Hi. Our dealers keep losing jobs in car-body shops, foundries and pallet works because our biggest arm can't lift what they handle. I want a floor-mounted six-axis industrial robot that carries 500 kg at 2,830 mm reach, measured to the wrist centre. The load's centre can sit 300 mm ahead of the tool face. We'd build 300 a year. Dealers' fitters must be able to change a motor or the whole wrist at the customer's, with hand tools and a hoist but no pressure gear.

It should lift the full load at full stretch at 20°/s, do light moves at 70°/s on every axis, swing through 330°, tilt the tool 100° either way and repeat within 0.3 mm. The load must stay put if the power fails. Keep it under 2,700 kg, and the foot with its connections on a 1,000 mm square pad. Expect dust, splashed coolant and hot castings under the hand. I want 6,000 hours at full load before any gearing is overhauled. Supply is three-phase 400 V through our separate drive cabinet. Customers' grippers need the ISO 9409-1 face with the 200 mm bolt circle, threaded with twelve M12. Their cells are assessed to ISO 10218-1, so overtravel has to be dealt with.

Aim for €55,000 works cost without the cabinet. We have the usual heavy machine shop: sheet cutting, welding, turning, large milling, gear cutting (no gear grinding), heat treatment, painting and assembly. Around us are foundries for iron, steel and aluminium, forges, moulders, electronics houses and drive suppliers. Buy what others make better.

The designer's answer:

**What the load does to each joint**

The full load weighs 4.905 kN, and the wrist centre is 290 mm behind the tool face. With the load's centre 300 mm out, the static moments at full stretch are:

- Shoulder: 4.905 × 3.06 m = 15.0 kN m. The arm's own weight adds an estimated 14, so about 29 kN m.
- Elbow: 4.905 × 1.72 m = 8.4 kN m, with own weight about 10.8 kN m.
- Roll and bend: 4.905 × 0.59 m = 2.9 kN m, with the hand about 3.0 kN m.
- Swing bearing: about 36 kN m of tilting, by estimate.

The own weights need confirming on the first arm.

**Reach and the main layout**

The shoulder stands 360 mm ahead of the swing axis, and the lower arm is 1,340 long. The wrist centre lies 1,090 forward of the elbow and 300 above it, so 1,130 away. Together that is 2,830 mm.

| Question | Chosen | Rejected, and why |
|---|---|---|
| Carrying the shoulder moment | Two opposed drives | One reducer of this size is allowed 27.5 kN m, below 29. A counterweight 0.8 m behind the axis needs 14,000 / (9.81 × 0.8) = 1,780 kg. A gas balancer needs pressure gear for service |
| Wrist motors | Behind the elbow, driving through shafts | Moved from 0.2 m behind the elbow to the wrist centre, three motors of 31 kg add 93 × 9.81 × 1.33 m = 1.2 kN m to the elbow: 12.0 against a rating of 11. They would also hang over hot castings |
| Swing drive | Hollow reducer, motor off centre | A motor on the axis pushes the cables into an outside loop, exposed to dirt and trucks |
| Main links | Ductile iron sand castings | Weldments need many fitted parts and stress relief before boring. Aluminium of the same shape bends more than twice as far |

**Shoulder and elbow drives**

Each shoulder side has a 7.5 kW motor and a three-stage cycloidal reducer of ratio 400. At 80% efficiency each motor holds 29,000 / (2 × 400 × 0.8) = 45 N m, of the 48 it can hold without end. Rated power lifts the load at 2 × 7,500 × 0.8 / 29,000 = 0.41 rad/s, or 24°/s.

The elbow uses the same motor and reducer size at ratio 360. It holds 10,800 / (360 × 0.8) = 38 N m. One motor type and one reducer size in three places cut variety and cost.

The lower arm forks over both shoulder reducers. The near cheek is cast with the turret; the far cheek is separate, so the arm can go in sideways. Nine M20 screws in 22 mm holes hold its foot on a 1 mm shim. It takes its place from its reducer, and the foot is bolted last, so casting errors don't strain the main bearings.

**Getting three drives down one forearm**

Three concentric shafts run through the forearm. Pinions of 32 teeth drive wheels of 56, module 2.5, which puts two motors 110 mm either side of the axis. The third would collide with them at 110, as the frames are 178 square. An idler lifts it to 180, leaving 2 mm.

The outer shaft drives roll. The middle one drives bend through a mitre pair, and the inner one drives twist through two cross shafts. All three reducers have ratio 121. The forearm tube is 180 across at its waist with a 22 mm wall. The load stresses it to about 15 MPa there (5.95 kN m over 386 cm³), so stiffness governs.

The spur flanks are hobbed but not ground. Their play sits ahead of the reducers. At the bend, 0.16 mm at a 70 mm radius, divided by 121, is about 0.01 mm at the load's centre. The swing's pair costs most: 0.16 mm at 130, divided by 43, is about 0.1 mm at 3.42 m. That leaves some 0.2 of the 0.3 mm target to the reducers, splines and links.

**Swing and cables**

The swing has a 24:104 gear pair and a hollow reducer of 43, so 186 in all. Its taper roller bearings are specified for 45 kN m of tilting. The cable trunk lies in a slack turn on acetal liners in the base, then rises through an 88 mm sleeve, which gives ±185°. Branches pass between the shoulder reducers, up inside the lower arm and round the elbow. No wire enters the wrist.

**Pieces and processes**

At 300 a year, sand patterns pay back, while die-casting tools for pieces this large would not.

| Pieces | Material | Process and what it asks |
|---|---|---|
| Base, connector box, turret, far cheek, lower arm, elbow housing, forearm, wrist body, tilting housing | Ductile iron | Cored sand casting, milled; draft, blended corners, openings to hold the cores |
| Roll cap, wrist cover | Aluminium A356 | Sand casting, milled |
| Teardrop and gear covers | Aluminium 5052 | Laser-cut flat |
| Turret and portal covers, small plate, socket panel, foot shim | Mild steel | Laser-cut flat |
| Motor plate | Mild steel | Laser-cut; the three seats milled in one set-up |
| Clip bracket | Mild steel | Sawn from angle, drilled |
| Shafts, quill, spindle, coupling, tool flange | 42CrMo4 | Turned; splines and keyways cut where needed, with run-outs |
| Eleven spur gears | 42CrMo4 | Hobbed, teeth skin-hardened |
| Cable and bearing sleeves, idler pin | C45 | Turned |
| Stop blocks | C45 | Milled from sawn block |
| Liners; gasket and grommet | Acetal; foam | Cut from sheet |
| Encoder board | FR4 | Circuit board |

Motors, reducers, mitre gears, bearings, seals, sockets and screws are bought.

**Stopping and holding**

Every motor has a 50 N m spring brake. The two at the shoulder hold 2 × 50 × 400 = 40 kN m against 29. One alone holds 20 to 25, depending on friction, which is too little at full stretch. The controller must therefore test each brake daily, and keep the arm from working if one is weak.

Shoulder and elbow meet polyurethane buffers beyond both ends of their range. The swing passes a full turn, so it has a seat and threads for optional stops. Roll, bend and twist have no stops, only the controller's limits. Roll and twist can turn past theirs without harm to the arm, as no wire passes them. At the swing or bend, overrun would tear the cable trunk or drive the hand into the neck, so every robot must leave with swing stops fitted and a buffered stop at the bend. Their places have to be worked out, and may cost up to 40° of swing and 20° of tilt each way, which the brief can spare.

**Assembly and service**

1. Anchor the base; add the swing reducer, turret and swing motor.
2. Bolt three reducers to the lower arm, slide it in sideways, then add the far cheek and the motors.
3. Add the elbow housing, forearm, roll reducer and shafts.
4. Build the wrist on the bench, slide it onto its splines and fit twenty M10 screws.
5. Fit the wrist motors, harness and socket panel; then grease and set zero.

The wrist comes off the same way, leaving the motors in place. Each motor has four M12 screws and plugs. Its brake comes off with it, so the arm is slung first. Reamed holes at each joint take a gauge for resetting zero.

**Check against the brief**

| Target | Verdict |
|---|---|
| 500 kg, centre 300 mm out | Not yet shown: the torques fit, but by under a tenth and on estimated own weights, which have to be worked out from the castings before release. The elbow reducer is closest, 10.8 of 11 kN m at 15 rpm, then each shoulder reducer, 14.5 of 15.3 kN m at 5 rpm, and the shoulder motors, 45 of 48 N m. Only the swing reducer has a specified tilting moment; the supplier has to confirm the others |
| 2,830 mm reach | Met, 2,830 |
| 20°/s full lift | Met by calculation, 24 |
| 70°/s light moves | Speeds fit; the shoulder is slowest at 80. Brief moves only: raising its own weight at full stretch takes 14 × 1.22 / (2 × 0.8) = 10.7 kW from each 7.5 kW motor, an overload that the supplier has to confirm |
| 330° swing, 100° tilt | 370° and ±120° without the missing stops; that 330° and ±100° remain with them has to be shown |
| 0.3 mm repeatability | To be tested |
| Holds without power | Met with both shoulder brakes working |
| Under 2,700 kg | About 2,400 kg by estimate; to be weighed |
| 1,000 mm pad | Met with side-entry plugs: about 860 × 740 over the sockets, which leaves 140 mm for them |
| 6,000 h | Open until the own weights are known: by rating the elbow reducer reaches 6,000 × (11 / 10.8)^(10/3) = 6,400 h at 15 rpm, and each shoulder reducer 7,200 h at 5 rpm. The spur and mitre gears are to be tested |
| Dust, coolant, heat | Seals, gaskets and closed gear rooms; to be tested |
| Tool face, 400 V | Met for rim, recess, bolt circle, threads and supply; not met for pinned grippers, as the two dowel holes lie on a 160 mm circle of our own. The tool flange needs its locating hole at the standard's place and size |
| ISO 10218-1 | Overtravel not yet met: the bend has no hard stop, and the swing's are still optional. The rest is to be assessed |
| Dealer service | Bolted modules; times to be tested |
| €55,000 | Not costed; quotes for drives and castings have to be added up before release. Shared drives, sand castings, flat covers and hobbed gears serve it |

Four weak spots remain. The unground gears may be noisy at top speed. The motors must give high torque from a short body, which the supplier has to confirm. The stops still need a crash test at full drive torque with the load on, and stronger dowels first: at the shoulder's front stop, (38 + 29) kN m / 0.238 m = 282 kN shears two of 20 mm at about 450 MPa, too much for unhardened pins. The pin that keeps the coupling on the twist shaft fits tightly, so it takes torque before the splines bear. At the peak of 63 N m that is 63,000 / (19 × 7.07) = 470 MPa of shear, which would make it yield; its hole in the shaft needs more play than the splines have, and the joint then has to be tested at the peak.

The model below still lacks:

- Swing and bend stops: no release without them.
- The standard locating hole: holds up the tool flange only.
- Stronger stop dowels and play for the coupling pin: needed before their tests.

design.py (build123d, millimetres) builds the pieces and their assembly, and ends with product, the parts list, where each made piece names the folder of its shop programs. Part 1 of 4:

FILE: design.py
"""Six-axis industrial robot: 500 kg payload, 2830 reach, two shoulder motors, in-line wrist."""
import math
from collections import namedtuple
from functools import cache

from build123d import *


CUT, KEEP = Mode.SUBTRACT, Mode.INTERSECT
PITCH = {2.5: 0.45, 3: 0.5, 4: 0.7, 5: 0.8, 6: 1, 8: 1.25, 10: 1.5, 12: 1.75, 16: 2, 20: 2.5}
CAP_HEAD = {2.5: (4.5, 2), 3: (5.5, 2.5), 4: (7, 3), 5: (8.5, 4), 6: (10, 5), 8: (13, 6), 10: (16, 8), 12: (18, 10), 16: (24, 14), 20: (30, 17)}  # ISO 4762: head, key
NUT = {2.5: (5, 2), 4: (7, 3.2), 6: (10, 5.2)}  # ISO 4032: flats, height
DRILL_POINT, JIG_POINT, TAP_RUN_OUT = 140, 118, 2.5  # degrees, on the mill and in the drill jig; pitches of core hole under a thread

# A pattern of holes that enter a plane against its normal. kind: drill, tap or ream; sunk: a counterbore (across, deep).
Holes = namedtuple("Holes", "plane points d depth kind sunk point", defaults=("drill", None, DRILL_POINT))
# A cycloidal reducer, whose output face lies at z = 0 and whose body lies below it. flange: (across, from, to).
Reducer = namedtuple("Reducer", "length case_d case_top flange carrier_d output_d bore ratio")
Gear = namedtuple("Gear", "module teeth start end bore key profile")
Mitre = namedtuple("Mitre", "module teeth face start end bore hub key")
# form: A has round ends and B square ones. angles: where the keys of one hub lie, from +x.
Key = namedtuple("Key", "width height length sunk form angles", defaults=("A", (0,)))
# One of the forearm's three concentric shafts. plane is the rear face of its wheel; tail, race (its bearing) and length count from there.
# tube: its stock (across, bore); nose: its front spline (across, long).
Shaft = namedtuple("Shaft", "plane tail race length bearing seal tube nose")
# The groove of a snap ring for a shaft or bore of size d. The ring bears on what lies at face, and way is the side that it lies on.
Groove = namedtuple("Groove", "d face way")


# ---------------------------------------------------------------- work planes and patterns
def near(y, x=0, z=0):
    return Plane((x, y, z), (1, 0, 0), (0, -1, 0))


def far(y, x=0, z=0):
    return Plane((x, y, z), (-1, 0, 0), (0, 1, 0))


def front(x, y=0, z=0):
    return Plane((x, y, z), (0, 1, 0), (1, 0, 0))


def rear(x, y=0, z=0):
    return Plane((x, y, z), (0, -1, 0), (-1, 0, 0))


def top(z, x=0, y=0):
    return Plane((x, y, z), (1, 0, 0), (0, 0, 1))


def under(z, x=0, y=0):
    return Plane((x, y, z), (1, 0, 0), (0, 0, -1))


def polar(radius, angle):
    return radius * math.cos(math.radians(angle)), radius * math.sin(math.radians(angle))


def ring(radius, count, start=0):
    return [polar(radius, start + 360 * k / count) for k in range(count)]


def clusters(radius, groups, count, step, start=0):
    return [polar(radius, start + 360 * g / groups + step * (k - (count - 1) / 2)) for g in range(groups) for k in range(count)]


def grid(us, vs):
    return [(u, v) for u in us for v in vs]


def from_below(points):
    return [(x, -y) for x, y in points]


def box(u0, u1, v0, v1, corner=0):
    return [(u0, v0, corner), (u1, v0, corner), (u1, v1, corner), (u0, v1, corner)]


def both_sides(half):
    """An outline that is symmetric about its second axis, from its right half."""
    return [*half, *((-p[0], *p[1:]) for p in reversed(half) if p[0])]


CENTRE = [(0, 0)]

# ---------------------------------------------------------------- axes
SHOULDER_X, SHOULDER_Z = 360, 760
ARM_LENGTH, ELBOW_RISE, FOREARM_REACH, HAND_LENGTH = 1340, 300, 1090, 290
PILOT_PLAY, DISC_PLAY, SEAT_OVER, PRESS_OVER = 0.06, 0.1, 0.01, 0.03  # on the diameter: small spigots, large spigots, journals (k5), hubs of the mitre and cross gears

# ---------------------------------------------------------------- servo motors: one frame, in two lengths
MOTOR_SIDE, MOTOR_WAIST, MOTOR_FLANGE, MOTOR_LENGTH = 178, 122, 18, 190
MAIN_MOTOR_LONGER = 25  # the three main motors, at shoulder and elbow, have a longer stack and a deeper flange
MOTOR_PILOT, MOTOR_SHAFT, MOTOR_SHAFT_LENGTH = 114.3, 35, 60  # servo frame 180
MOTOR_STACK_END, MOTOR_BRAKE = 130, (142, 178)
ENCODER_D, ENCODER_LENGTH = 84, 58
MOTOR_BOLTS = ring(100, 4, 45)
POWER_SOCKET_Z, POWER_SOCKET_D, PLUG_RISE, PLUG_LENGTH = 66, 40, 28, 76  # M40 power connector
ENCODER_SOCKET = (MOTOR_SIDE / 2 + 10, -42, 168)
O_RING_D, O_RING_CORD, O_RING_SEAT, MOTOR_SEAT_DEPTH = 114, 3, (123, 2.3), 8
MOTOR_KEY, LARGE_KEY = Key(10, 8, 45, 5), Key(14, 9, 22, 5.5)  # DIN 6885, for shafts of 35 and 45
SHAFT_KEY = Key(6, 6, 16, 3.5, "B", (0, 180))  # DIN 6885, two in each pressed hub of the twist drive; alone they would bear 80 MPa at its peak of 63 N m

# ---------------------------------------------------------------- reducers
SWING = Reducer(140, 410, -23, (476, -83, -23), 380, 408, 125, 43)
SHOULDER = Reducer(200, 340, -12, (394, -160, -132), 310, 310, 53, 400)
ELBOW = Reducer(200, 340, -12, (394, -77, -53), 310, 310, 53, 360)
ROLL = Reducer(135, 240, -24, (280, -103, -81), 210, 224, 91, 121)
BEND = Reducer(98, 262, -32, (296, -98, -68), 230, 160, 53, 121)
TWIST = Reducer(63, 186, -4, (226, -51, -28), 160, 160, 27, 121)
SWING_RACE = (35, 32, 6)  # the two taper roller bearings that the whole arm stands on: height, width, rim behind each
SPIGOT_D, SPIGOT_HEIGHT = 100, 5
MAIN_NOSE_CHAMFER, MAIN_BACK_CHAMFER = 8, 12  # on the cases of the three main reducers
SHOULDER_PORT, PORT_D = (-100, 80), 8  # grease goes in through the cheek and the carrier, beside the motor
BACK_COVER, BACK_COVER_PORTS = 1.5, ring(145, 4, 35)  # and, having passed the gears, out through the shoulder reducer's back
INPUT_RACE, INPUT_WEB = (4, -32, -20), 8  # the bearing of an input that no motor carries: height over the bore, from, to; the web under a draw screw
MAIN_CASE_BOLTS, MAIN_CARRIER_BOLTS = ring(184, 24, 7.5), clusters(114, 4, 6, 11.5)
MAIN_DOWEL, MAIN_DOWELS, TWIST_DOWEL, TWIST_DOWELS = (20, 40), ring(78, 4), (10, 30), ring(53, 3, 30)  # they share the torque with the bolts
SWING_CASE_R, SWING_POCKETS, SWING_POCKET_START, SWING_POCKET_FLOOR = 222, 16, 7.5, -47
SWING_CASE_BOLTS = ring(SWING_CASE_R, SWING_POCKETS, SWING_POCKET_START)
SWING_MOTOR_ANGLE, SWING_CENTRES = 150, 160
SWING_CARRIER_BOLTS = clusters(178, 1, 8, -12, 238) + clusters(178, 1, 11, -13, 36)  # clear of the motor and the rear stop
SWING_WHEEL_BOLTS, SWING_WHEEL_Z, SWING_WHEEL_PILOT = ring(71, 6), 16, 120
ROLL_CASE_BOLTS, ROLL_CARRIER_BOLTS = ring(130, 16, 11.25), clusters(101, 4, 5, 13)
BEND_CASE_BOLTS, BEND_CARRIER_BOLTS = ring(140, 18), ring(68, 14, 180 / 14)
PLATE_DOWEL, BEND_CASE_DOWELS, BEND_DOWELS = (8, 24), ring(140, 6, 10), ring(68, 7)
DOWEL_PLAY, DOWEL_POSITION = 0.08, 0.04  # the bend reducer slides onto its blind dowels: room in its holes, and the zone for those in the castings
TWIST_CASE_BOLTS, TWIST_CARRIER_BOLTS = ring(103, 16, 11.25), clusters(53, 3, 4, 19, 90) + clusters(36, 3, 3, 28, 90)
HUB_D, INPUT_SEAL, BEND_SEAL, SLEEVE_SEAL, PIVOT_SEAL = 52, (52, 72, 8), (160, 190, 15), (95, 125, 12), (100, 120, 8)  # DIN 3760 form A
LIP_UNDER, SEAL_OVER = 0.8, 0.3  # on the diameter, before fitting: a lip under its shaft, a rubber rim over its bore

# ---------------------------------------------------------------- base and connector box
FOOT_R, FOOT_PLATE, FOOT_TOP, BASE_HALF, BASE_FRONT, BASE_REAR = 408, 32, 42, 365, 338, -322
ANCHOR_R, ANCHOR_ANGLES = 366, [(26, 56), (124, 140), (220, 236), (304, 334)]
PEDESTAL_R, PEDESTAL_TOP, PEDESTAL_SEAT = 238, 217, 22
PORTAL_HALF, PORTAL_TOP, DUCT_HALF, BASE_BLEND = 125, 158, 150, 14
BOX_DEPTH, BOX_HALF, BOX_TOP, BOX_WALL, BOX_FLOOR = 120, 300, 162, 22, 14
BOX_RIB, BOX_ROOF_SCREW = 9, -74  # four screws blank the threads for a cable guard
BOX_BOLTS = grid((-134, 134), (45, 120))
GASKET_LAND, GASKET_THICK, GASKET_SEAT = 14, 3, 2  # the panel bears on the land, and squeezes the foam by a third
BOX_WINDOW, GROMMET_THICK = (116, 28, 134), 10  # half width, sill, head
GROMMET_HOLES = {"main power": (-56, 54, 25), "power": (-56, 108, 20), "J2": (20, 62, 14), "J3": (20, 92, 16)}  # place and size
BOX_EARTH, EARTH_BOSS, PANEL_EARTH, RING_THICK = (-134, 82), 7, (-190, 55), 1
GREASE_FLOOR, SLEEVE_HOLE = (136, 152), 104  # under the swing reducer: from, to
BASE_FLOOR, BULKHEAD = 22, (-202, -186)  # the trunk's room has a closed floor, and a wall behind the open near portal
LINER_R, LINER_WIDTH, LINER_THICK, LINER_SCREWS = 210, 170, 3, grid((-28, 28), (18,))  # each half passes through the duct
CLIP_POST = (36, 22)  # wide, thick
BASE_CLIP = far(142, -45, 42)  # its screw faces the far portal
PORTAL_SCREWS = grid((-115, -40, 40, 115), (146,)) + grid((-115, 115), (91,))
PORTAL_COVER_Y, PORTAL_COVER_SCREWS = 360, PORTAL_SCREWS + grid((-115, 115), (24,))  # on the far portal
STOP_PAD, STOP_PAD_TOP, SWING_STOP_R = box(10, 116, 258, 326, 8), 183, 282  # seat for the post of the swing's optional stops
PANEL_THICK, PANEL_SCREWS = 3, grid((-270, -90, 90, 270), (9, BOX_TOP - 9))
MAIN_INLET, POWER_INLET, POWER_INLET_CUT, POWER_INLET_SCREWS = (-50, 50), (-50, 112), (112, 36), grid((-65, 65), (-16, 16))  # two housings of size 24 B, six modules each
SIGNAL_INLET, SIGNAL_INLET_D, SIGNAL_INLET_SCREWS = (230, 80), 20, ring(14, 4, 45)  # M23 flange socket
POWER_INLET_FLANGE, SIGNAL_INLET_FLANGE = 5, 3
BOARD_AT, BOARD_OUTLINE, BOARD_THICK, BOARD_RISE = (85, 80), box(-65, 65, -45, 45), 1.6, 10
LOWER_AXES, UPPER_AXES = {"swing": "S", "near shoulder": "L1", "far shoulder": "L2"}, {"elbow": "U", "roll": "R", "bend": "B", "twist": "T"}
MAIN_AXES = ("near shoulder", "far shoulder", "elbow")
BOARD_PLUGS = {"J1": ["VIN", "GND", *(f"{axis}_{line}" for axis in {**LOWER_AXES, **UPPER_AXES}.values() for line in "AB"), "SCREEN", "SCREEN"],
               **{ref: [net for axis in axes.values() for net in ("+5V", "GND", f"{axis}_A", f"{axis}_B", "VBAT", "SCREEN")]
                  for ref, axes in (("J2", LOWER_AXES), ("J3", UPPER_AXES))}}
BOARD_SCREWS = grid((-59, 59), (-39, 39)) + grid((0,), (-39, 39))
BATTERY_AT, BATTERY_SCREWS = (-170, 110), grid((-42, 42), (0,))

# ---------------------------------------------------------------- turret and cheeks
TURRET_Z, PLATE_R, PLATE_TOP, HUB_R, HUB_DECK, HUB_TOP = 300, 304, 350, 205, 372, 376
GEAR_ROOM_D, GEAR_ROOM_TOP, PINION_ROOM_D = 280, 342, 74
SLEEVE_D, SLEEVE_BORE, SLEEVE_LENGTH, SLEEVE_FLANGE, SLEEVE_SCREWS = SLEEVE_SEAL[0], 88, 242, 8, ring(58, 4, 15)
DRUM_R, DRUM_EDGE, DRUM_FACE_R, CHEEK_IN, CHEEK_OUT, CHEEK_FACE, CHEEK_BULGE = 200, 258, 162, 143, 245, 295, 272
LAND_R, LAND_RISE, LAND_TAB = 135, 4, ((120, 157), (61, 119), 6)  # the machined land round a main motor, and its tab for a dress clamp
CARRIER_Y, CUP_R, CUP_SEAT, CUP_CHAMFER, INPUT_HOLE, INPUT_SEAL_FLOOR = 270, 176, 8, 12, 62, 18
CHEEK_WALL = CHEEK_FACE - CARRIER_Y
SIDE_PAD_Y, SIDE_PAD_HOLES = 305, grid((-165, 82), (333,))
FAR_PAD_UNDER, FAR_FOOT_Z, FAR_FOOT, FAR_FOOT_PLAN = 370, 470, 28, (195, 385, 88, 298)
FAR_HEEL, FAR_HEEL_PLAN = 45, [(68, 190, 12), (138, 145, 8), (200, 145), (200, 298, 6), (68, 298, 16)]
FAR_PAD = [(64, 190, 16), (140, 141, 60), (190, 76, 20), (420, 76, 8), (420, 250, 8), (372, 302, 20), (64, 302, 20)]
FOOT_SHIM = 1  # picked from the measured heights of both shoulder bores, to bring them into line
FAR_PAD_TOP = FAR_FOOT_Z - FOOT_SHIM
FAR_BOLTS = grid((314, 362), (118,)) + grid((218, 266, 314, 362), (273,))
HEEL_BOLTS = [(88, 210), (88, 266), (136, 273)]
FOOT_HOLE = 22  # the far cheek takes its place from its reducer: until it is bolted, the foot floats 1 each way on its nine M20
TURRET_COVER = [(165, 368, 8), (292, 368, 8), (422, 554, 8), (165, 554, 8)]
TURRET_COVER_SCREWS = [(176, 379), (286, 379), (344, 462), (400, 543), (328, 543), (252, 543), (176, 543), (176, 462)]
SMALL_PLATE, SMALL_PLATE_SCREWS, COVER_THICK = box(-94, -16, 392, 476, 8), grid((-81, -29), (408, 460)), 3
BRACKET_Y, BRACKET_X, BRACKET_SIZE, BRACKET_HOLE_Z = -72, 29, (60, 120, 8, 50), 104  # angle: foot, upright, wall, length
CHEEK_CABLE_HOLE = (135, 626)
BRACKET_SCREWS = grid((-13, 13), (38,))

# ---------------------------------------------------------------- lower arm; heights count from the shoulder axis
ARM_HALF = [(-150, 100), (-60, 180), (205, 244), (390, 244), (530, 219), (720, 185), (1030, 144), (1115, 180), (1230, 189), (1300, 188)]
ARM_NEAR = [(-150, -121), (742, -121), (1035, -304), (1300, -304)]
ARM_FAR = [(-150, 121), (862, 121), (1115, -122), (1300, -122)]
ARM_CORNER, ARM_WALL, ARM_DRAFT, ARM_ROOM = 30, 30, 1.6, (222, 1230)
FORK_HALF, FORK_TOP, ARM_SEAT_Y, ARM_DISC_R = 72, 196, CARRIER_Y + SHOULDER.flange[1], 197
FORK_THROAT, FORK_SWELL, PLUG_BOSS = 50, (187, 169), (36, 6)  # each prong swells inward over its reducer: half gap; radius at its foot and top
ARM_POCKET, ARM_PILOT, ELBOW_CARRIER_Y = 45, 36, 27  # the pocket's floor is left as cast, clear of the reducer's back cover
FORK_WALL = ARM_SEAT_Y - ARM_POCKET - FORK_THROAT
TIP_FACE, TIP_PILOT, DISH_R, DISH_FLOOR, DISH_WALL = ELBOW_CARRIER_Y + ELBOW.flange[1], 40, 182, -205, 25
CORE_CAP = (80, 10)
FORK_PLUGS = ring(152, 2, 35)  # grease outlet and drain, behind each shoulder reducer
FORK_JACKS = ring(186, 2, -30)  # threads for pushing a reducer off its pilot
TEARDROP_R, TEARDROP_RISE, TEARDROP_TIP, TEARDROP_THICK = 138, 41, -178, 6
TEARDROP_SCREWS, DISH_PLUGS = [(-40, 173), (40, 173), (62, -82)], [(41, 43), (-112, -108)]
ARM_CLIP_IN, ARM_CLIP_OUT, ARM_EARTH = (26, -8, 345), (-10, 140, 820), (90, 134, 760)
STOP_R, STOP_ANGLES, STOP_THICK, STOP_RAIL_Y, BUFFER = (208, 268), (70, 103), 40, -131, (50, 38, 36)
STOP_BOLT, STOP_SCREW = polar(238, 96), polar(252, 76)
STOP_DOWELS = [polar(224, 89), polar(250, 88.5)]  # they take the blow, and the screws only hold the block on
REAR_STOP, REAR_STOP_Y, ELBOW_REAR_STOP, ELBOW_REAR_STOP_Y = 174, -140, 202, -204  # faces of the lugs that carry the rear buffers, about the shoulder and the elbow
THIN_BUFFER = 10  # behind the elbow: its whole stroke ends before the bend motor reaches the arm

# ---------------------------------------------------------------- elbow housing and forearm; from the elbow axis
ELBOW_DRUM_R, ELBOW_MOUTH, ELBOW_BACK, ELBOW_SWEEP_R, ELBOW_STOP_Y = 195, -22, 125, 203, -194
ELBOW_RAIL_Y = -138
RAIL_STEP_R, RAIL_STEP_Y = 228, -122  # the rail's inner edge is set back, and passes the lower arm while the front buffer gives
ELBOW_WALL = 43  # between the carrier and the motor
ELBOW_PLUG = front(ELBOW_DRUM_R + 6, 34, -32)
ELBOW_PORT = (134, ELBOW_PLUG.origin.Z)  # where that drilling turns into the reducer
CASE_REAR, CASE_FLOOR, CASE_HALF, PLATE_THICK = -88, -14, 190, 20
SIDE_CENTRES, TOP_CENTRES, IDLER_CENTRES, IDLER_BOSS, IDLER_SHANK, IDLER_SEAT = 110, 180, 105, -21, 22, 11
WRIST_MOTORS = [(0, TOP_CENTRES), (SIDE_CENTRES, 0), (-SIDE_CENTRES, 0)]  # roll, bend, twist, seen from behind
PLATE_SCREWS = grid((-SIDE_CENTRES, SIDE_CENTRES), (-75, 75)) + grid((-73, 73), (TOP_CENTRES,)) + [(0, TOP_CENTRES + 73)]
PLATE_DOWELS = grid((-173, 173), (-30,))
TUNNEL, TUNNEL_HALF, TUNNEL_WALL = (6, 96, 292, 468), 175, 12
ROOT_X, ROOT_R, ROOT_THICK, ROOT_PILOT, ROOT_BOLTS = 177, 185, 36, (280, 6), ring(167, 16)
TUBE_LENGTH, TUBE_WALL, TUBE_DRUM_R = 553, 22, 152
TUBE_SHAPE = [(113, 62), (103, 105), (93, 190), (90, 290), (98, 375), (113, 440), (131, 485)]  # radius, distance from the root
CAP_LENGTH, CAP_SCREW_Z, CAP_SCREW_ANGLES = 82, 11, (0, 90, 270)

# ---------------------------------------------------------------- wrist; from the wrist centre
NECK_X, NECK_FLANGE_R, NECK_FLANGE, NECK_R = -257, 115, 24, 60
HEAD_R, HEAD_NEAR, HEAD_FAR, HEAD_ROOM_R, SLEEVE_SEAT = 82, -72, 63, 64, 70
HEAD_CAP, HEAD_CAP_FACE, NECK_THROAT = (72, 9), (78, 72), 67  # the cap lies under a spot face: across, from the centre
WRIST_DRUM_R, WRIST_DRUM_FACE, WRIST_DRUM_FLOOR = 148, HEAD_NEAR + BEND.flange[2], -100
FORK_NEAR, FORK_FAR, FORK_FLOOR, FORK_FACE, FORK_R, CROSS_CENTRES = -78, 66, 88, 110, 100, 130
NOSE_X, NOSE_R, DOME_FLANGE, DOME_HEIGHT, DOME_R, DOME_BOSS = 205, 113, 12, 47, 95, 41
NOSE_BLEND = [(84, -98, 116, 10), (118, -98, 106, 14), (150, -99, 99, 42), (175, -104, 101, 80), (198, -108, 106, 102)]  # from the drum into the nose: x, near side, half height, corner
GEAR_COVER_THICK, DOME_WASHER, FLANGE_CAP, SPUR_ROOM_Y = 6, (8.4, 16, 1.6), (28, 7), (FORK_FLOOR + FORK_FACE) / 2
GEAR_COVER_SCREWS = [polar(91, a) for a in (70, 125, 180, 235, 290)] + [(CROSS_CENTRES + polar(67, a)[0], polar(67, a)[1]) for a in (-80, 0, 80)]
FLANGE_D, FLANGE_RIM, FLANGE_HEIGHT, FLANGE_RECESS, FLANGE_CIRCLE = 250, 22, 34, (125, 14), 200
BEARING_SLEEVE, BEARING_SLEEVE_SCREWS = (66, 31, 100, 19), ring(40, 6, 30)  # pilot and body: across, long
TAPER_BEARINGS, CUP_SHORT = {"32004": (20, 42, 15), "32910": (50, 72, 15), "32912": (60, 85, 17)}, 3  # a cup is narrower than its bearing
BEARINGS = {"6005": (25, 47, 12), "6804": (20, 32, 7), "6809": (45, 58, 7), "6814": (70, 90, 10), "6820": (100, 125, 13),
            "3004": (20, 42, 16), "NKI25": (25, 38, 20), **TAPER_BEARINGS}
SNAP_RINGS = {20: (19.2, 1.75, 1.2), 45: (43.8, 2.3, 1.5), 70: (68.2, 2.8, 2),  # series SW for shafts and SB for bores: groove, height, thickness
              32: (33.2, 2.3, 1.5), 42: (43.2, 2.3, 1.5), 58: (59.2, 2.3, 1.5), 85: (86.8, 3.4, 2.5), 90: (91.8, 3.4, 2.5)}
GROOVE_PLAY = 0.1

# ---------------------------------------------------------------- gears and shafts
MODULE, PRESSURE_ANGLE, WHEEL_WIDTH, CROSS_WIDTH = 2.5, 20, 16, 18
BACKLASH = 0.08  # off each gear. In place of being ground, the spur flanks are finish-hobbed in tempered steel, and only their skin is hardened
SPLINE_MODULE, HUB_PLAY, HOB_RUN_OUT = 1, 0.03, 11.5  # involute splines that bear on their flanks; a wheel is centred by its ground hub alone
SPLINE_PLAY = {19: (0.1, 0.03), 20: (0.1, 0.03), 45: (0.2, 0.05), 49: (0.2, 0.06), 70: (0.25, 0.06)}  # room for hardening: off the shaft's tip diameter, and at each flank
TWIST_PLANE, BEND_PLANE, ROLL_PLANE = -82, -59, -35  # rear faces of the three wheels, from the elbow axis
PINION_GAP, PINION_HUB, END_WASHER, SMALL_WASHER = 10, 51, (8.4, 44, 4), (6.4, 26, 3)
MITRE_ADDENDUM, MITRE_DEDENDUM = 0.8, 1.0  # stub teeth, in modules
SHIM, LARGE_SHIM, QUILL_SHIM = (20.1, 24, 1), (45.1, 50, 1), (75, 84.9, 2)  # picked by thickness: they set the mesh of each mitre gear, and the preload of each pair of taper bearings
CIRCLIP, CIRCLIP_GROOVE = (4.4, 1.75, 7.3), (49.5, 1.85)  # DIN 472 47: width, thickness, gap; across, wide
CLIP_BAND, CLIP_WIDTH, CLIP_TAB = 3, 20, 15
TRUNK_CLIP, ARM_CLIP = 36, 25  # bundles, across
ELBOW_CLIP_R, ELBOW_CLIPS = 212, [(240, 76), (165, 30)]  # angle about the elbow, y


def pinion(teeth, start, width):
    """A motor pinion, from the end of its hub; a long one is recessed for its end washer."""
    bore, hub, tip, end = MOTOR_SHAFT / 2, HUB_D / 2, MODULE * (teeth / 2 + 1), start + width
    outside = [(bore, 0, -0.5), (hub, 0, -0.5), (hub, start), (tip, start, -0.5), (tip, end, -0.5)]
    if end < PINION_HUB:
        outside += [(hub, end), (hub, PINION_HUB, -0.5)]
    if end > PINION_HUB:
        outside += [(END_WASHER[1] / 2 + 2, end, -0.5), (END_WASHER[1] / 2 + 2, PINION_HUB)]
    return Gear(MODULE, teeth, start, end, MOTOR_SHAFT, MOTOR_KEY, [*outside, (bore, PINION_HUB, -0.5)])


def wheel(teeth, bore, width):
    return Gear(MODULE, teeth, 0, width, bore, None, box(bore / 2, MODULE * (teeth / 2 + 1), 0, width, -0.5))


def spline(d, start=0, end=0):
    return Gear(SPLINE_MODULE, d // SPLINE_MODULE - 2, start, end, d - 3 * SPLINE_MODULE, None, None)


def spline_tip(d):
    return (d - SPLINE_PLAY[d][0]) / 2


def splined_wheel(teeth, shaft):
    """Its hub is centred on the journal, carries the seal's lip and bears on the bearing."""
    d, tip, hub = BEARINGS[shaft.bearing][0], MODULE * (teeth / 2 + 1), shaft.seal[0] / 2
    minor, bore = spline(d).bore / 2, (d + HUB_PLAY) / 2
    return Gear(MODULE, teeth, 0, WHEEL_WIDTH, 2 * bore, None, [(minor, 0, -0.5), (tip, 0, -0.5), (tip, WHEEL_WIDTH, -0.5), (hub, WHEEL_WIDTH), (hub, shaft.race, -1),
                                                                (bore, shaft.race, -0.4), (bore, WHEEL_WIDTH), (minor, WHEEL_WIDTH)])


def cross_gear(teeth, sunk=9):
    """Its hub reaches into the bearing sleeve, which leaves room for the end washer under the cover."""
    bore, tip, end = SMALL_MITRE.bore / 2, MODULE * (teeth / 2 + 1), sunk + CROSS_WIDTH
    return Gear(MODULE, teeth, sunk, end, 2 * bore, SHAFT_KEY, [(bore, 0, -0.5), (19, 0, -0.5), (19, sunk), (tip, sunk, -0.5), (tip, end, -0.5),
                                                                (15, end, -0.5), (15, CROSS_WIDTH), (bore, CROSS_WIDTH, -0.5)])


def idler(teeth, bore, race):
    """A gear round a bearing, with a shoulder in front of it and a hub for the circlip behind."""
    tip, shoulder = MODULE * (teeth / 2 + 1), (WHEEL_WIDTH + race) / 2
    return Gear(MODULE, teeth, 0, WHEEL_WIDTH, bore, None, [(bore / 2, -3, -0.5), (29, -3, -0.5), (29, 0), (tip, 0, -0.5), (tip, WHEEL_WIDTH, -0.5),
                                                            (21, WHEEL_WIDTH, -0.5), (21, shoulder), (bore / 2, shoulder, 0)])


def housed(size):
    """Bore and depth of the seat for a bearing's outer ring (M7)."""
    return BEARINGS[size][1] - SEAT_OVER, BEARINGS[size][2]


def journal(d):
    """Radius of a shaft under a bearing's inner ring or a keyed hub (k5)."""
    return (d + SEAT_OVER) / 2


PINION_X = CASE_REAR - PLATE_THICK + PINION_GAP
SWING_PINION, SWING_WHEEL = pinion(24, 29, 22), wheel(104, SWING_WHEEL_PILOT, 20)
ROLL_PINION, BEND_PINION, TWIST_PINION = (pinion(32, x - PINION_X, WHEEL_WIDTH) for x in (ROLL_PLANE, BEND_PLANE, TWIST_PLANE))
IDLER = idler(28, *housed("6005"))
LARGE_MITRE, SMALL_MITRE = Mitre(3, 30, 14, 43, 66, 2 * journal(45) - PRESS_OVER, 64, LARGE_KEY), Mitre(3, 20, 14, 20, 38, 2 * journal(20) - PRESS_OVER, 40, SHAFT_KEY)
CROSS_WHEEL, CROSS_PINION = cross_gear(60), cross_gear(44)

# The wrist has short shafts of its own, a quill for the bend and a spindle inside it for the twist; their sizes count from the wrist centre.
SMALL_TIP, SMALL_RACE, LARGE_TIP, LARGE_RACE = SMALL_MITRE.start + 0.5, SMALL_MITRE.end + SHIM[2], LARGE_MITRE.start - 4, LARGE_MITRE.end + LARGE_SHIM[2]
NEEDLE_RACE, SPINDLE_RACE, QUILL_RACE, QUILL_END, SPINDLE_SEAL_AT = 70, 142, 170, 204, 170
QUILL_SEAL, SPINDLE_SEAL = (60, 90, 8), (20, 42, 7)
QUILL_SPLINE, SPINDLE_SPLINE, SPLINE_LENGTH, SPLINE_FLOAT, UNDERCUT = 49, 19, 22, 2, (50, 4)  # the long shafts float in these splines
COUPLING_D, COUPLING_LENGTH, COUPLING_PIN, COUPLING_PIN_AT = 27, 2 * SPLINE_LENGTH + SPLINE_FLOAT, (3, 26), 16  # the pin only keeps it on the long twist shaft
CROSS_HUB_AT = 81
CROSS_END = CROSS_HUB_AT + CROSS_WIDTH - 0.5
ROLL_SHAFT = Shaft(ROLL_PLANE, 5, 37, ROOT_X + TUBE_LENGTH - 5 - ROLL_PLANE, "6814", (80, 100, 10), (75, 55), (70, 40))
BEND_SHAFT = Shaft(BEND_PLANE, 4, 32, FOREARM_REACH - QUILL_END + SPLINE_LENGTH - BEND_PLANE, "6809", (50, 60, 7), (50, 30), (QUILL_SPLINE, SPLINE_LENGTH + SPLINE_FLOAT))
TWIST_SHAFT = Shaft(TWIST_PLANE, 4, 32, FOREARM_REACH - QUILL_END - SPLINE_FLOAT - TWIST_PLANE, "6804", (25, 35, 7), (25, 0), (SPINDLE_SPLINE, SPLINE_LENGTH))
ROLL_WHEEL, BEND_WHEEL, TWIST_WHEEL = (splined_wheel(56, shaft) for shaft in (ROLL_SHAFT, BEND_SHAFT, TWIST_SHAFT))
LARGE_MITRE_GROOVE = Groove(45, LARGE_MITRE.start, -1)
SPINDLE_GROOVE, QUILL_GROOVE = (Groove(d, SPINDLE_RACE + BEARINGS["3004"][2], 1) for d in BEARINGS["3004"][:2])
NECK_GROOVE = Groove(BEARINGS["32912"][1], QUILL_RACE + BEARINGS["32912"][2] + QUILL_SHIM[2], 1)


def wheel_groove(shaft):
    return Groove(BEARINGS[shaft.bearing][0], 0, -1)


def race_groove(shaft, plane=0):
    """The groove behind a long shaft's bearing, in the piece round it, whose sizes count from plane."""
    return Groove(BEARINGS[shaft.bearing][1], shaft.plane + shaft.race - plane, -1)


def shaft_splines(shaft):
    return spline(BEARINGS[shaft.bearing][0], -shaft.tail, WHEEL_WIDTH - 1), spline(shaft.nose[0], shaft.length - shaft.nose[1], shaft.length)


def run_out(teeth, way):
    """The neck that the hob runs out into, ahead of a spline or behind it: across, from, to."""
    edge = teeth.end if way > 0 else teeth.start
    return teeth.module * (teeth.teeth - 2.7), *sorted((edge, edge + way * HOB_RUN_OUT))


def shaft_necks(shaft):
    return [run_out(teeth, way) for teeth, way in zip(shaft_splines(shaft), (1, -1))]


def shaft_section(shaft, inner=None):
    """Half section of a long shaft; a tube houses the seal and the bearing of the shaft inside it."""
    (d, _, width), body, bore, nose = BEARINGS[shaft.bearing], shaft.tube[0] / 2, shaft.tube[1] / 2, spline_tip(shaft.nose[0])
    shoulder, neck = shaft.race + width, shaft.length - shaft.nose[1] - HOB_RUN_OUT
    outside = [(spline_tip(d), -shaft.tail, -0.4), (spline_tip(d), WHEEL_WIDTH), (journal(d), WHEEL_WIDTH + 2), (journal(d), shoulder), (body, shoulder),
               (body, neck - (body - nose)), (nose, neck), (nose, shaft.length, -1), (bore, shaft.length)]
    if not inner:
        return [*outside, (bore, -shaft.tail)]
    (race, deep), mouth, step = housed(inner.bearing), inner.seal[1] / 2, inner.seal[2] + 1 - shaft.tail
    floor = race_groove(inner, shaft.plane).face + deep
    return [*outside, (bore, floor), (race / 2, floor), (race / 2, step, -0.4), (mouth, step), (mouth, -shaft.tail, -0.8)]


# Half sections of the turned pieces: radius, height, and a fillet (+) or chamfer (-).
SLEEVE_SECTION = [(SLEEVE_BORE / 2, -SLEEVE_LENGTH, -2), ((SLEEVE_D - PILOT_PLAY) / 2, -SLEEVE_LENGTH, -1), ((SLEEVE_D - PILOT_PLAY) / 2, 0),
                  (67, 0, -0.5), (67, SLEEVE_FLANGE, -0.5), (SLEEVE_BORE / 2, SLEEVE_FLANGE, -4)]
FLANGE_SECTION = [(FLANGE_CAP[0] / 2, 0), (TWIST.output_d / 2, 0), (TWIST.output_d / 2, -3, -0.5), (90, -3, -0.5), (90, FLANGE_HEIGHT - FLANGE_RIM),
                  (FLANGE_D / 2, FLANGE_HEIGHT - FLANGE_RIM, -1), (FLANGE_D / 2, FLANGE_HEIGHT, -1), (FLANGE_RECESS[0] / 2, FLANGE_HEIGHT, -1),
                  (FLANGE_RECESS[0] / 2, FLANGE_HEIGHT - FLANGE_RECESS[1]), (FLANGE_CAP[0] / 2, FLANGE_HEIGHT - FLANGE_RECESS[1], -0.5)]
CROSS_SEAT, CROSS_RACE = housed("32004")[0] / 2, BEARINGS["32004"][2]
CROSS_LOW, CROSS_HIGH = SMALL_RACE + CROSS_RACE, CROSS_HUB_AT - CROSS_RACE  # the shoulders between the two bearings of a cross shaft
BEARING_SLEEVE_SECTION = [(CROSS_SEAT, -31, -0.5), ((BEARING_SLEEVE[0] - PILOT_PLAY) / 2, -31, -1), ((BEARING_SLEEVE[0] - PILOT_PLAY) / 2, 0),
                          ((BEARING_SLEEVE[2] + SEAT_OVER) / 2, 0, -1), ((BEARING_SLEEVE[2] + SEAT_OVER) / 2, 19, -0.5),
                          (CROSS_SEAT, 19, -0.5), (CROSS_SEAT, CROSS_HIGH - SLEEVE_SEAT), (18.5, CROSS_HIGH - SLEEVE_SEAT), (18.5, CROSS_LOW - SLEEVE_SEAT), (CROSS_SEAT, CROSS_LOW - SLEEVE_SEAT)]
IDLER_GROOVE_Z = IDLER_BOSS - BEARINGS["6005"][2] - ROLL_PLANE - CIRCLIP_GROOVE[1]
IDLER_PIN_SECTION = [(0, -22), ((IDLER_SHANK - PILOT_PLAY / 2) / 2, -22, -1), ((IDLER_SHANK - PILOT_PLAY / 2) / 2, -11.5),
                     ((25 + SEAT_OVER) / 2, -11.5, -0.5), ((25 + SEAT_OVER) / 2, 0), (15, 0), (15, 4, -0.5), (0, 4)]
CROSS_SHAFT_SECTION = [(0, SMALL_TIP), (journal(20), SMALL_TIP, -0.4), (journal(20), CROSS_LOW), (12.5, CROSS_LOW), (12.5, CROSS_HIGH - SHIM[2]),
                       (journal(20), CROSS_HIGH - SHIM[2]), (journal(20), CROSS_END, -0.4), (0, CROSS_END)]
NEEDLE_END, CONE_END, SPLINE_START = NEEDLE_RACE + BEARINGS["NKI25"][2], LARGE_RACE + BEARINGS["32910"][2], QUILL_END - SPLINE_LENGTH
NEEDLE_SEAT, SPINDLE_SEAT, QUILL_MOUTH = housed("NKI25")[0] / 2, housed("3004")[0] / 2, spline(QUILL_SPLINE).bore / 2
SPINDLE_SECTION = [(0, SMALL_TIP), (journal(20), SMALL_TIP, -0.4), (journal(20), SMALL_RACE), (12, SMALL_RACE), (12, NEEDLE_RACE - 2), (journal(25), NEEDLE_RACE),
                   (journal(25), NEEDLE_END), (14, NEEDLE_END), (14, SPINDLE_RACE, -1), (journal(20), SPINDLE_RACE), (journal(20), SPLINE_START - HOB_RUN_OUT - 1.5),
                   (spline_tip(SPINDLE_SPLINE), SPLINE_START - HOB_RUN_OUT), (spline_tip(SPINDLE_SPLINE), QUILL_END, -1), (0, QUILL_END)]
QUILL_SECTION = [(14, LARGE_TIP), (journal(45), LARGE_TIP, -0.8), (journal(45), LARGE_RACE), (journal(50), LARGE_RACE, -0.4), (journal(50), CONE_END), (28, CONE_END),
                 (28, QUILL_RACE - 16), (33.5, QUILL_RACE - 8), (33.5, QUILL_RACE), (journal(60), QUILL_RACE), (journal(60), QUILL_END, -1),
                 (QUILL_MOUTH, QUILL_END, -1), (QUILL_MOUTH, SPINDLE_SEAL_AT + 2), (SPINDLE_SEAT, SPINDLE_SEAL_AT + 2, -0.8), (SPINDLE_SEAT, SPINDLE_RACE),
                 (19.3, SPINDLE_RACE), (19.3, NEEDLE_END + 2), (NEEDLE_SEAT, NEEDLE_END + 1), (NEEDLE_SEAT, NEEDLE_RACE), (17, NEEDLE_RACE), (17, NEEDLE_RACE - 2), (14, NEEDLE_RACE - 2)]
COUPLING_SECTION = box(spline(SPINDLE_SPLINE).bore / 2, COUPLING_D / 2, 0, COUPLING_LENGTH, -1)

# ---------------------------------------------------------------- hole tables
SWING_MOTOR_AT = polar(SWING_CENTRES, SWING_MOTOR_ANGLE)
SWING_MOTOR_SEAT = top(HUB_TOP, *SWING_MOTOR_AT).rotated((0, 0, SWING_MOTOR_ANGLE - 90))
BRACKET_SEAT = top(HUB_TOP, BRACKET_X, BRACKET_Y).rotated((0, 0, 180))
NEAR_DRIVE, FAR_DRIVE = near(-CARRIER_Y, SHOULDER_X, SHOULDER_Z), far(CARRIER_Y, SHOULDER_X, SHOULDER_Z)
ELBOW_DRIVE = far(ELBOW_CARRIER_Y)
ELBOW_CLIP_SEATS = [Plane((polar(ELBOW_CLIP_R, a)[0], y, polar(ELBOW_CLIP_R, a)[1]), (0, 1, 0), (polar(1, a)[0], 0, polar(1, a)[1])) for a, y in ELBOW_CLIPS]
CAP_SCREW_SEATS = [Plane((*polar(TUBE_DRUM_R, a), CAP_SCREW_Z), (0, 0, 1), (*polar(1, a), 0)) for a in CAP_SCREW_ANGLES]


def drive_holes(drive, wall):
    """The holes in the wall between a main reducer and its motor, which covers the dowels."""
    land = drive.offset(wall)
    return {"carrier": Holes(land, MAIN_CARRIER_BOLTS, 13.5, wall + 1), "carrier dowels": Holes(land, MAIN_DOWELS, MAIN_DOWEL[0], wall + 1, "ream"),
            "main motor": Holes(land, MOTOR_BOLTS, 12, CHEEK_WALL + 4, "tap")}


def cheek_holes(drive):
    return {**drive_holes(drive, CHEEK_WALL), "shoulder grease": Holes(drive.offset(CHEEK_WALL), [SHOULDER_PORT], 10, CHEEK_WALL + 4, "tap")}


def radial(plane, radius, angle):
    """The plane that touches a cylinder about a plane's normal."""
    spot = plane.from_local_coords(polar(radius, angle))
    return Plane(spot, plane.z_dir, spot - plane.origin)


def zero_hole(plane, radius, angle):
    """Each axis has one on either side of its joint. They take a two-pin gauge only at zero, where the encoder is set."""
    return Holes(radial(plane, radius, angle), CENTRE, 6, 8, "ream", point=JIG_POINT)


def stop_holes(y):
    return {"stop bolt": Holes(near(y), [STOP_BOLT], 20, 30, "tap"), "stop screw": Holes(near(y), [STOP_SCREW], 10, 20, "tap"),
            "stop dowels": Holes(near(y), STOP_DOWELS, MAIN_DOWEL[0], MAIN_DOWEL[1] / 2, "ream", point=JIG_POINT)}


BASE_HOLES = {
    "anchors": Holes(top(FOOT_TOP), [polar(ANCHOR_R, a) for pair in ANCHOR_ANGLES for a in pair], 25, FOOT_TOP + 1, sunk=(48, 2)),
    "reducer": Holes(top(PEDESTAL_TOP), SWING_CASE_BOLTS, 16, 32, "tap"),
    "clip": Holes(BASE_CLIP, CENTRE, 8, 12, "tap"),
    "near portal": Holes(near(-BASE_HALF - 1), PORTAL_SCREWS, 6, 14, "tap"),
    "far portal": Holes(far(PORTAL_COVER_Y), PORTAL_COVER_SCREWS, 6, 12, "tap"),
    "liners": Holes(top(BASE_FLOOR), LINER_SCREWS + from_below(LINER_SCREWS), 6, 12, "tap"),
    "stop post": Holes(top(STOP_PAD_TOP), grid((36, 90), (SWING_STOP_R + 10,)), 20, 30, "tap"),
    "zero": zero_hole(top(PEDESTAL_TOP - 12), PEDESTAL_R + 0.5, 135),
    "box": Holes(rear(BASE_REAR), BOX_BOLTS, 10, 21, "tap"),
    "drain": Holes(front(PEDESTAL_R + 1, 12, 182), CENTRE, 10, 40, "tap", (26, 4)),
    "second drain": Holes(radial(top(188), PEDESTAL_R + 1, 238), CENTRE, 10, 40, "tap")}
BOX_HOLES = {
    "base": Holes(rear(-BOX_FLOOR), BOX_BOLTS, 11, BOX_FLOOR + 1, sunk=(20, 2)),
    "earth": Holes(rear(-BOX_FLOOR - EARTH_BOSS), [BOX_EARTH], 6, 15, "tap", (20, 2)),
    "roof": Holes(top(BOX_TOP), grid((BOX_ROOF_SCREW,), (-280, 280)), 8, 16, "tap", (16, 2)),
    "ribs": Holes(top(BOX_TOP + BOX_RIB), grid((BOX_ROOF_SCREW,), (-62, 62)), 8, 16, "tap", (16, 2)),
    "panel": Holes(rear(-BOX_DEPTH), PANEL_SCREWS, 6, 13, "tap")}
TURRET_HOLES = {
    "swing carrier": Holes(top(HUB_DECK), SWING_CARRIER_BOLTS, 17.5, HUB_DECK - TURRET_Z + 1, sunk=(28, 2)),
    "motor": Holes(SWING_MOTOR_SEAT, MOTOR_BOLTS, 12, 21, "tap"),
    "sleeve": Holes(top(HUB_TOP), SLEEVE_SCREWS, 6, 15, "tap"),
    "bracket": Holes(BRACKET_SEAT, BRACKET_SCREWS, 8, 16, "tap"),
    "far cheek": Holes(under(FAR_PAD_UNDER), from_below(FAR_BOLTS), FOOT_HOLE, FAR_PAD_TOP - FAR_PAD_UNDER + 5, sunk=(33, 27)),
    "heel": Holes(top(FAR_PAD_TOP), HEEL_BOLTS, 20, 40, "tap"),
    "stop dogs": Holes(under(TURRET_Z + 2), ring(SWING_STOP_R, 24, 7.5), 16, 28, "tap"),  # for the dogs of the swing's optional stops
    "swing zero": zero_hole(top(TURRET_Z + 14), PLATE_R, 135),
    "grease": Holes(top(HUB_DECK), [polar(110, 0), polar(110, 240)], 10, HUB_DECK - GEAR_ROOM_TOP + 4, "tap"),  # inlet and vent: the grease leaves under the reducer
    **cheek_holes(NEAR_DRIVE),
    "dress": Holes(near(-CHEEK_FACE, SHOULDER_X, SHOULDER_Z), clusters(145, 1, 4, 14.5, 90), 8, 14, "tap"),
    "cover": Holes(near(-CHEEK_OUT), TURRET_COVER_SCREWS, 4, 11, "tap"),
    "plate": Holes(near(-CHEEK_BULGE), SMALL_PLATE_SCREWS, 6, 12, "tap"),
    "cables": Holes(near(-CHEEK_BULGE), [CHEEK_CABLE_HOLE], 25, 62),
    "ledge": Holes(near(-CHEEK_OUT), [(456, 577)], 6, 12, "tap"),
    "lug": Holes(near(-CHEEK_BULGE), [(36, 682)], 12, 18, "tap"),
    "near transport": Holes(near(-SIDE_PAD_Y), SIDE_PAD_HOLES, 20, 30, "tap"),
    "far transport": Holes(far(SIDE_PAD_Y), [(-x, z) for x, z in SIDE_PAD_HOLES], 20, 30, "tap")}
FAR_CHEEK_HOLES = {
    "foot": Holes(under(FAR_FOOT_Z), from_below(FAR_BOLTS), 20, FAR_FOOT + 6, "tap"),
    "heel": Holes(top(FAR_FOOT_Z + FAR_HEEL), HEEL_BOLTS, FOOT_HOLE, FAR_HEEL + 1, sunk=(32, 2)),
    "zero": zero_hole(far(CHEEK_IN + 12, SHOULDER_X, SHOULDER_Z), DRUM_R, 0),
    **cheek_holes(FAR_DRIVE)}

ARM_HOLES = {
    "near reducer": Holes(near(-ARM_SEAT_Y), MAIN_CASE_BOLTS, 12, 23, "tap"),
    "far reducer": Holes(far(ARM_SEAT_Y), MAIN_CASE_BOLTS, 12, 23, "tap"),
    "elbow reducer": Holes(far(TIP_FACE, z=ARM_LENGTH), MAIN_CASE_BOLTS, 12, 27, "tap"),
    **stop_holes(STOP_RAIL_Y),
    "spare stops": Holes(near(STOP_RAIL_Y), [polar(238, 56), polar(238, 45)], 20, 30, "tap"),
    "spare stop screw": Holes(near(STOP_RAIL_Y), [polar(252, 39.5)], 10, 20, "tap"),
    "teardrop": Holes(near(DISH_FLOOR, z=ARM_LENGTH), TEARDROP_SCREWS, 8, 14, "tap"),
    "grease": Holes(near(DISH_FLOOR - PLUG_BOSS[1], z=ARM_LENGTH), DISH_PLUGS, 10, DISH_WALL + PLUG_BOSS[1] + 4, "tap"),
    "near grease": Holes(near(-FORK_THROAT - FORK_WALL), FORK_PLUGS, 10, FORK_WALL + PLUG_BOSS[1] + 4, "tap"),
    "far grease": Holes(far(FORK_THROAT + FORK_WALL), from_below(FORK_PLUGS), 10, FORK_WALL + PLUG_BOSS[1] + 4, "tap"),
    "clamp pads": Holes(near(-327), grid((-64, 64), (1082, 1139)), 8, 16, "tap"),
    "small pad": Holes(near(-133), [(-64, 608), (-106, 565)], 8, 16, "tap"),
    "near jack": Holes(near(-ARM_SEAT_Y), FORK_JACKS, 8, ARM_SEAT_Y - FORK_HALF + 10, "tap"),
    "far jack": Holes(far(ARM_SEAT_Y), from_below(FORK_JACKS), 8, ARM_SEAT_Y - FORK_HALF + 10, "tap"),
    "shoulder zero": zero_hole(far(FORK_HALF + 12), ARM_DISC_R, 0),
    "elbow zero": zero_hole(far(TIP_FACE - 12, z=ARM_LENGTH), ARM_DISC_R, 270),
    "earth": Holes(far(ARM_EARTH[1], ARM_EARTH[0], ARM_EARTH[2]), CENTRE, 6, 15, "tap", (36, 2)),
    "inner clip": Holes(far(ARM_CLIP_IN[1], ARM_CLIP_IN[0], ARM_CLIP_IN[2]), CENTRE, 8, 16, "tap"),
    "outer clip": Holes(far(ARM_CLIP_OUT[1], ARM_CLIP_OUT[0], ARM_CLIP_OUT[2]), CENTRE, 8, 16, "tap")}
STOP_HOLES = {
    "bolt": Holes(top(STOP_THICK), [STOP_BOLT], 22, STOP_THICK + 1, sunk=(34, 21)),
    "screw": Holes(top(STOP_THICK), [STOP_SCREW], 11, STOP_THICK + 1, sunk=(18, 11)),
    "gauge": Holes(top(STOP_THICK), [polar(224, 75), polar(226, 79), polar(228, 83), polar(256, 84)], 6, 12, "tap"),
    "rim": Holes(top(STOP_THICK), [polar(261, a) for a in (80, 86, 91, 101)], 4, 8, "tap"),
    "dowels": Holes(under(0), from_below(STOP_DOWELS), MAIN_DOWEL[0], MAIN_DOWEL[1] / 2, "ream")}
ELBOW_HOLES = {
    **drive_holes(ELBOW_DRIVE, ELBOW_WALL),
    "idler": Holes(rear(IDLER_BOSS + IDLER_SEAT, z=ELBOW_RISE + IDLER_CENTRES), CENTRE, 6, 10, "tap"),
    "forearm": Holes(front(ROOT_X, z=ELBOW_RISE), ROOT_BOLTS, 12, 20, "tap"),
    "plate": Holes(rear(CASE_REAR, z=ELBOW_RISE), PLATE_SCREWS, 10, 24, "tap"),
    "dowels": Holes(rear(CASE_REAR, z=ELBOW_RISE), PLATE_DOWELS, 8, 12, "ream"),
    **stop_holes(ELBOW_STOP_Y),
    "window": Holes(near(-TUNNEL_HALF), grid((TUNNEL[0] - 5, TUNNEL[1] + 5), (TUNNEL[2] - 2, 380, TUNNEL[3] + 2)), 5, 10, "tap"),
    "clamp lug": Holes(near(-205), grid((-14,), (365, 395)), 8, 14, "tap"),
    "plug": Holes(ELBOW_PLUG, CENTRE, 10, 16, "tap", (30, 4)),
    "grease way": Holes(ELBOW_PLUG, CENTRE, 6, ELBOW_PLUG.origin.X - ELBOW_PORT[0], point=JIG_POINT),
    "grease port": Holes(near(ELBOW_CARRIER_Y), [ELBOW_PORT], PORT_D, 12, point=JIG_POINT),
    "zero": zero_hole(far(ELBOW_MOUTH + 12), ELBOW_DRUM_R, 270),
    "grease inlet": Holes(far(CASE_HALF - 16, -36, ELBOW_RISE), CENTRE, 10, 19, "tap"),
    "grease outlet": Holes(top(ELBOW_RISE + TOP_CENTRES + 66), [(-36, 0)], 10, 21, "tap"),
    "loop clip": Holes(ELBOW_CLIP_SEATS[0], CENTRE, 8, 16, "tap"),
    "wrist clip": Holes(ELBOW_CLIP_SEATS[1], CENTRE, 8, 16, "tap")}
PLATE_HOLES = {
    "case": Holes(top(PLATE_THICK), PLATE_SCREWS, 11, PLATE_THICK + 1, sunk=(18, 11)),
    "motors": Holes(top(PLATE_THICK), [(u + a, v + b) for u, v in WRIST_MOTORS for a, b in MOTOR_BOLTS], 12, PLATE_THICK + 4, "tap"),
    "clamp": Holes(front(SIDE_CENTRES + 90, z=PLATE_THICK / 2), grid((44, 74), (0,)), 8, 8, "tap"),
    "dowels": Holes(top(PLATE_THICK), PLATE_DOWELS, 8, PLATE_THICK + 1, "ream")}
FOREARM_HOLES = {
    "root": Holes(front(ROOT_THICK), ROOT_BOLTS, 13.5, ROOT_THICK + 1, sunk=(20, 13)),
    "reducer": Holes(front(TUBE_LENGTH), ROLL_CASE_BOLTS, 10, 21, "tap"),
    "zero": zero_hole(front(TUBE_LENGTH - 12), TUBE_DRUM_R, 45),
    "dress": Holes(top(100), grid((178, 218), (0,)), 8, 12, "tap")}
CAP_HOLES = {f"screw {k + 1}": Holes(seat, CENTRE, 5.5, 14, sunk=(10, 6)) for k, seat in enumerate(CAP_SCREW_SEATS)}
WRIST_HOLES = {
    "flange": Holes(front(NECK_X + NECK_FLANGE), ROLL_CARRIER_BOLTS, 11, NECK_FLANGE + 1),
    "carrier": Holes(near(HEAD_NEAR), BEND_CARRIER_BOLTS, 12, 25, "tap"),
    "dowels": Holes(near(HEAD_NEAR), BEND_DOWELS, TWIST_DOWEL[0], TWIST_DOWEL[1] / 2, "ream"),
    "grease inlet": Holes(top(HEAD_R), CENTRE, 10, HEAD_R - HEAD_ROOM_R + 4, "tap"),
    "grease outlet": Holes(under(-HEAD_R), CENTRE, 10, HEAD_R - HEAD_ROOM_R + 4, "tap"),
    "roll zero": zero_hole(front(NECK_X + NECK_FLANGE / 2), NECK_FLANGE_R, 45),
    "bend zero": zero_hole(far(45), HEAD_R, 90),
    "sleeve": Holes(far(SLEEVE_SEAT), BEARING_SLEEVE_SCREWS, 6, 11, "tap")}
TILT_HOLES = {
    "bend reducer": Holes(near(WRIST_DRUM_FACE), BEND_CASE_BOLTS, 8, 20, "tap"),
    "dowels": Holes(near(WRIST_DRUM_FACE), BEND_CASE_DOWELS, PLATE_DOWEL[0], PLATE_DOWEL[1] / 2, "ream"),
    "twist reducer": Holes(front(NOSE_X), TWIST_CASE_BOLTS[1:-1], 8, 14, "tap"),
    "twist reducer, through": Holes(front(NOSE_X), [TWIST_CASE_BOLTS[0], TWIST_CASE_BOLTS[-1]], 8, 24, "tap"),  # these two open into the spur gears' room
    "nose grease inlet": Holes(top(NOSE_R), [(183, 0)], 10, 33, "tap"),
    "nose grease outlet": Holes(under(-NOSE_R), [(183, 0)], 10, 33, "tap"),
    "spur grease inlet": Holes(top(FORK_R, y=SPUR_ROOM_Y), CENTRE, 10, 23, "tap"),
    "spur grease outlet": Holes(under(-FORK_R, y=SPUR_ROOM_Y), CENTRE, 10, 23, "tap"),
    "bend zero": zero_hole(far(77), FORK_R, 90),
    "twist zero": zero_hole(front(NOSE_X - 12), NOSE_R, 45),
    "sleeve": Holes(far(SLEEVE_SEAT, CROSS_CENTRES), BEARING_SLEEVE_SCREWS, 6, 11, "tap"),
    "cover": Holes(far(FORK_FACE), [(-x, z) for x, z in GEAR_COVER_SCREWS], 5, 12, "tap")}
DOME_HOLES = {
    "rim": Holes(top(DOME_FLANGE), BEND_CASE_BOLTS, 9, DOME_FLANGE + 1),
    "grease": Holes(top(DOME_BOSS), ring(112, 2, 42), 10, 26, "tap")}
FLANGE_HOLES = {
    "tool": Holes(top(FLANGE_HEIGHT), ring(FLANGE_CIRCLE / 2, 12), 12, FLANGE_RIM + 4, "tap"),
    "dowels": Holes(top(FLANGE_HEIGHT), [polar(80, 150), polar(80, 210)], 10, 12, "ream"),
    "pointer": Holes(top(FLANGE_HEIGHT), clusters(78, 1, 2, 13, 192), 5, 10, "tap"),
    "zero": zero_hole(top(FLANGE_HEIGHT - FLANGE_RIM / 2), FLANGE_D / 2, 45),
    "carrier dowels": Holes(top(FLANGE_HEIGHT - FLANGE_RECESS[1]), TWIST_DOWELS, TWIST_DOWEL[0], 21, "ream"),
    "carrier": Holes(top(FLANGE_HEIGHT - FLANGE_RECESS[1]), TWIST_CARRIER_BOLTS, 9, 21, sunk=(14, 8))}
IDLER_PIN_HOLES = {"screw": Holes(top(4), CENTRE, 6.6, 27)}
SLEEVE_HOLES = {"flange": Holes(top(SLEEVE_FLANGE), SLEEVE_SCREWS, 6.6, SLEEVE_FLANGE + 1)}
BEARING_SLEEVE_HOLES = {"flange": Holes(top(BEARING_SLEEVE[3]), BEARING_SLEEVE_SCREWS, 6.6, BEARING_SLEEVE[3] + 1, sunk=(11, 8))}
CROSS_GEAR_HOLES = {"access": Holes(top(CROSS_WHEEL.end), BEARING_SLEEVE_SCREWS[::2], 12, CROSS_WIDTH + 1)}  # the sleeve's screws come out through them, and the sleeve with both gears
TIP_THREAD, CROSS_THREAD = (Holes(plane, CENTRE, 6, 14, "tap") for plane in (under(SMALL_TIP), top(CROSS_END)))
COUPLING_AT = TWIST_SHAFT.length - SPLINE_LENGTH
COUPLING_PIN_HOLE, SHAFT_PIN_HOLE = (Holes(front(d / 2, z=start + COUPLING_PIN_AT), CENTRE, COUPLING_PIN[0], d, "ream") for d, start in ((COUPLING_D, 0), (SPINDLE_SPLINE, COUPLING_AT)))
TWIST_APEX = CROSS_CENTRES + FLANGE_HEIGHT - HAND_LENGTH
TWIST_INPUT_THREAD = TIP_THREAD._replace(plane=under(TWIST_APEX + SMALL_TIP))
SWING_WHEEL_HOLES = {"hub": Holes(top(SWING_WHEEL.end), SWING_WHEEL_BOLTS, 9, SWING_WHEEL.end + 1, sunk=(14, 9))}
BRACKET_HOLES = {
    "foot": Holes(top(BRACKET_SIZE[2]), BRACKET_SCREWS, 9, BRACKET_SIZE[2] + 1),
    "clip": Holes(near(0, z=BRACKET_HOLE_Z), CENTRE, 8, BRACKET_SIZE[2] + 3, "tap")}
CASE_HOLES = {
    SWING: Holes(top(SWING_POCKET_FLOOR), SWING_CASE_BOLTS, 17.5, 37),
    SHOULDER: Holes(top(SHOULDER.flange[2]), MAIN_CASE_BOLTS, 13.5, 29, sunk=(20, 13)),
    ELBOW: Holes(top(ELBOW.flange[2]), MAIN_CASE_BOLTS, 13.5, 25, sunk=(20, 13)),
    ROLL: Holes(top(ROLL.flange[2]), ROLL_CASE_BOLTS, 11, 23),
    BEND: Holes(top(BEND.flange[2]), BEND_CASE_BOLTS, 9, 31),
    TWIST: Holes(top(TWIST.flange[2]), TWIST_CASE_BOLTS, 9, 24)}
ROLL_CAP_THREADS = [Holes(Plane(Pos(0, 0, ROLL.flange[1]) * seat.offset(ROLL.flange[0] / 2 - TUBE_DRUM_R).location), CENTRE, 5, 10, "tap") for seat in CAP_SCREW_SEATS]
OUTPUT_HOLES = {
    SWING: Holes(top(0), SWING_CARRIER_BOLTS, 16, 24, "tap"),
    SHOULDER: Holes(top(0), MAIN_CARRIER_BOLTS, 12, 26, "tap"),
    ELBOW: Holes(top(0), MAIN_CARRIER_BOLTS, 12, 26, "tap"),
    ROLL: Holes(top(0), ROLL_CARRIER_BOLTS, 10, 19, "tap"),
    BEND: Holes(under(-BEND.length), BEND_CARRIER_BOLTS, 13.5, BEND.length + 1),
    TWIST: Holes(top(0), TWIST_CARRIER_BOLTS, 8, 16, "tap")}
CARRIER_DOWELS = {unit: Holes(top(0), points, d, length / 2, "ream") for unit, points, (d, length) in (
    (SHOULDER, MAIN_DOWELS, MAIN_DOWEL), (ELBOW, MAIN_DOWELS, MAIN_DOWEL), (TWIST, TWIST_DOWELS, TWIST_DOWEL))}
CARRIER_PORTS = {SHOULDER: SHOULDER_PORT, ELBOW: (-ELBOW_PORT[0], ELBOW_PORT[1])}
CARRIER_DOWELS[BEND], BEND_CASE_DOWEL_HOLES = (holes._replace(plane=top(level), points=[(-x, z) for x, z in holes.points], d=holes.d + DOWEL_PLAY)
                                               for holes, level in ((WRIST_HOLES["dowels"], 0), (TILT_HOLES["dowels"], BEND.flange[2])))
CENTRE_GEAR_HOLES = Holes(top(SWING_WHEEL_Z), SWING_WHEEL_BOLTS, 8, 12, "tap")
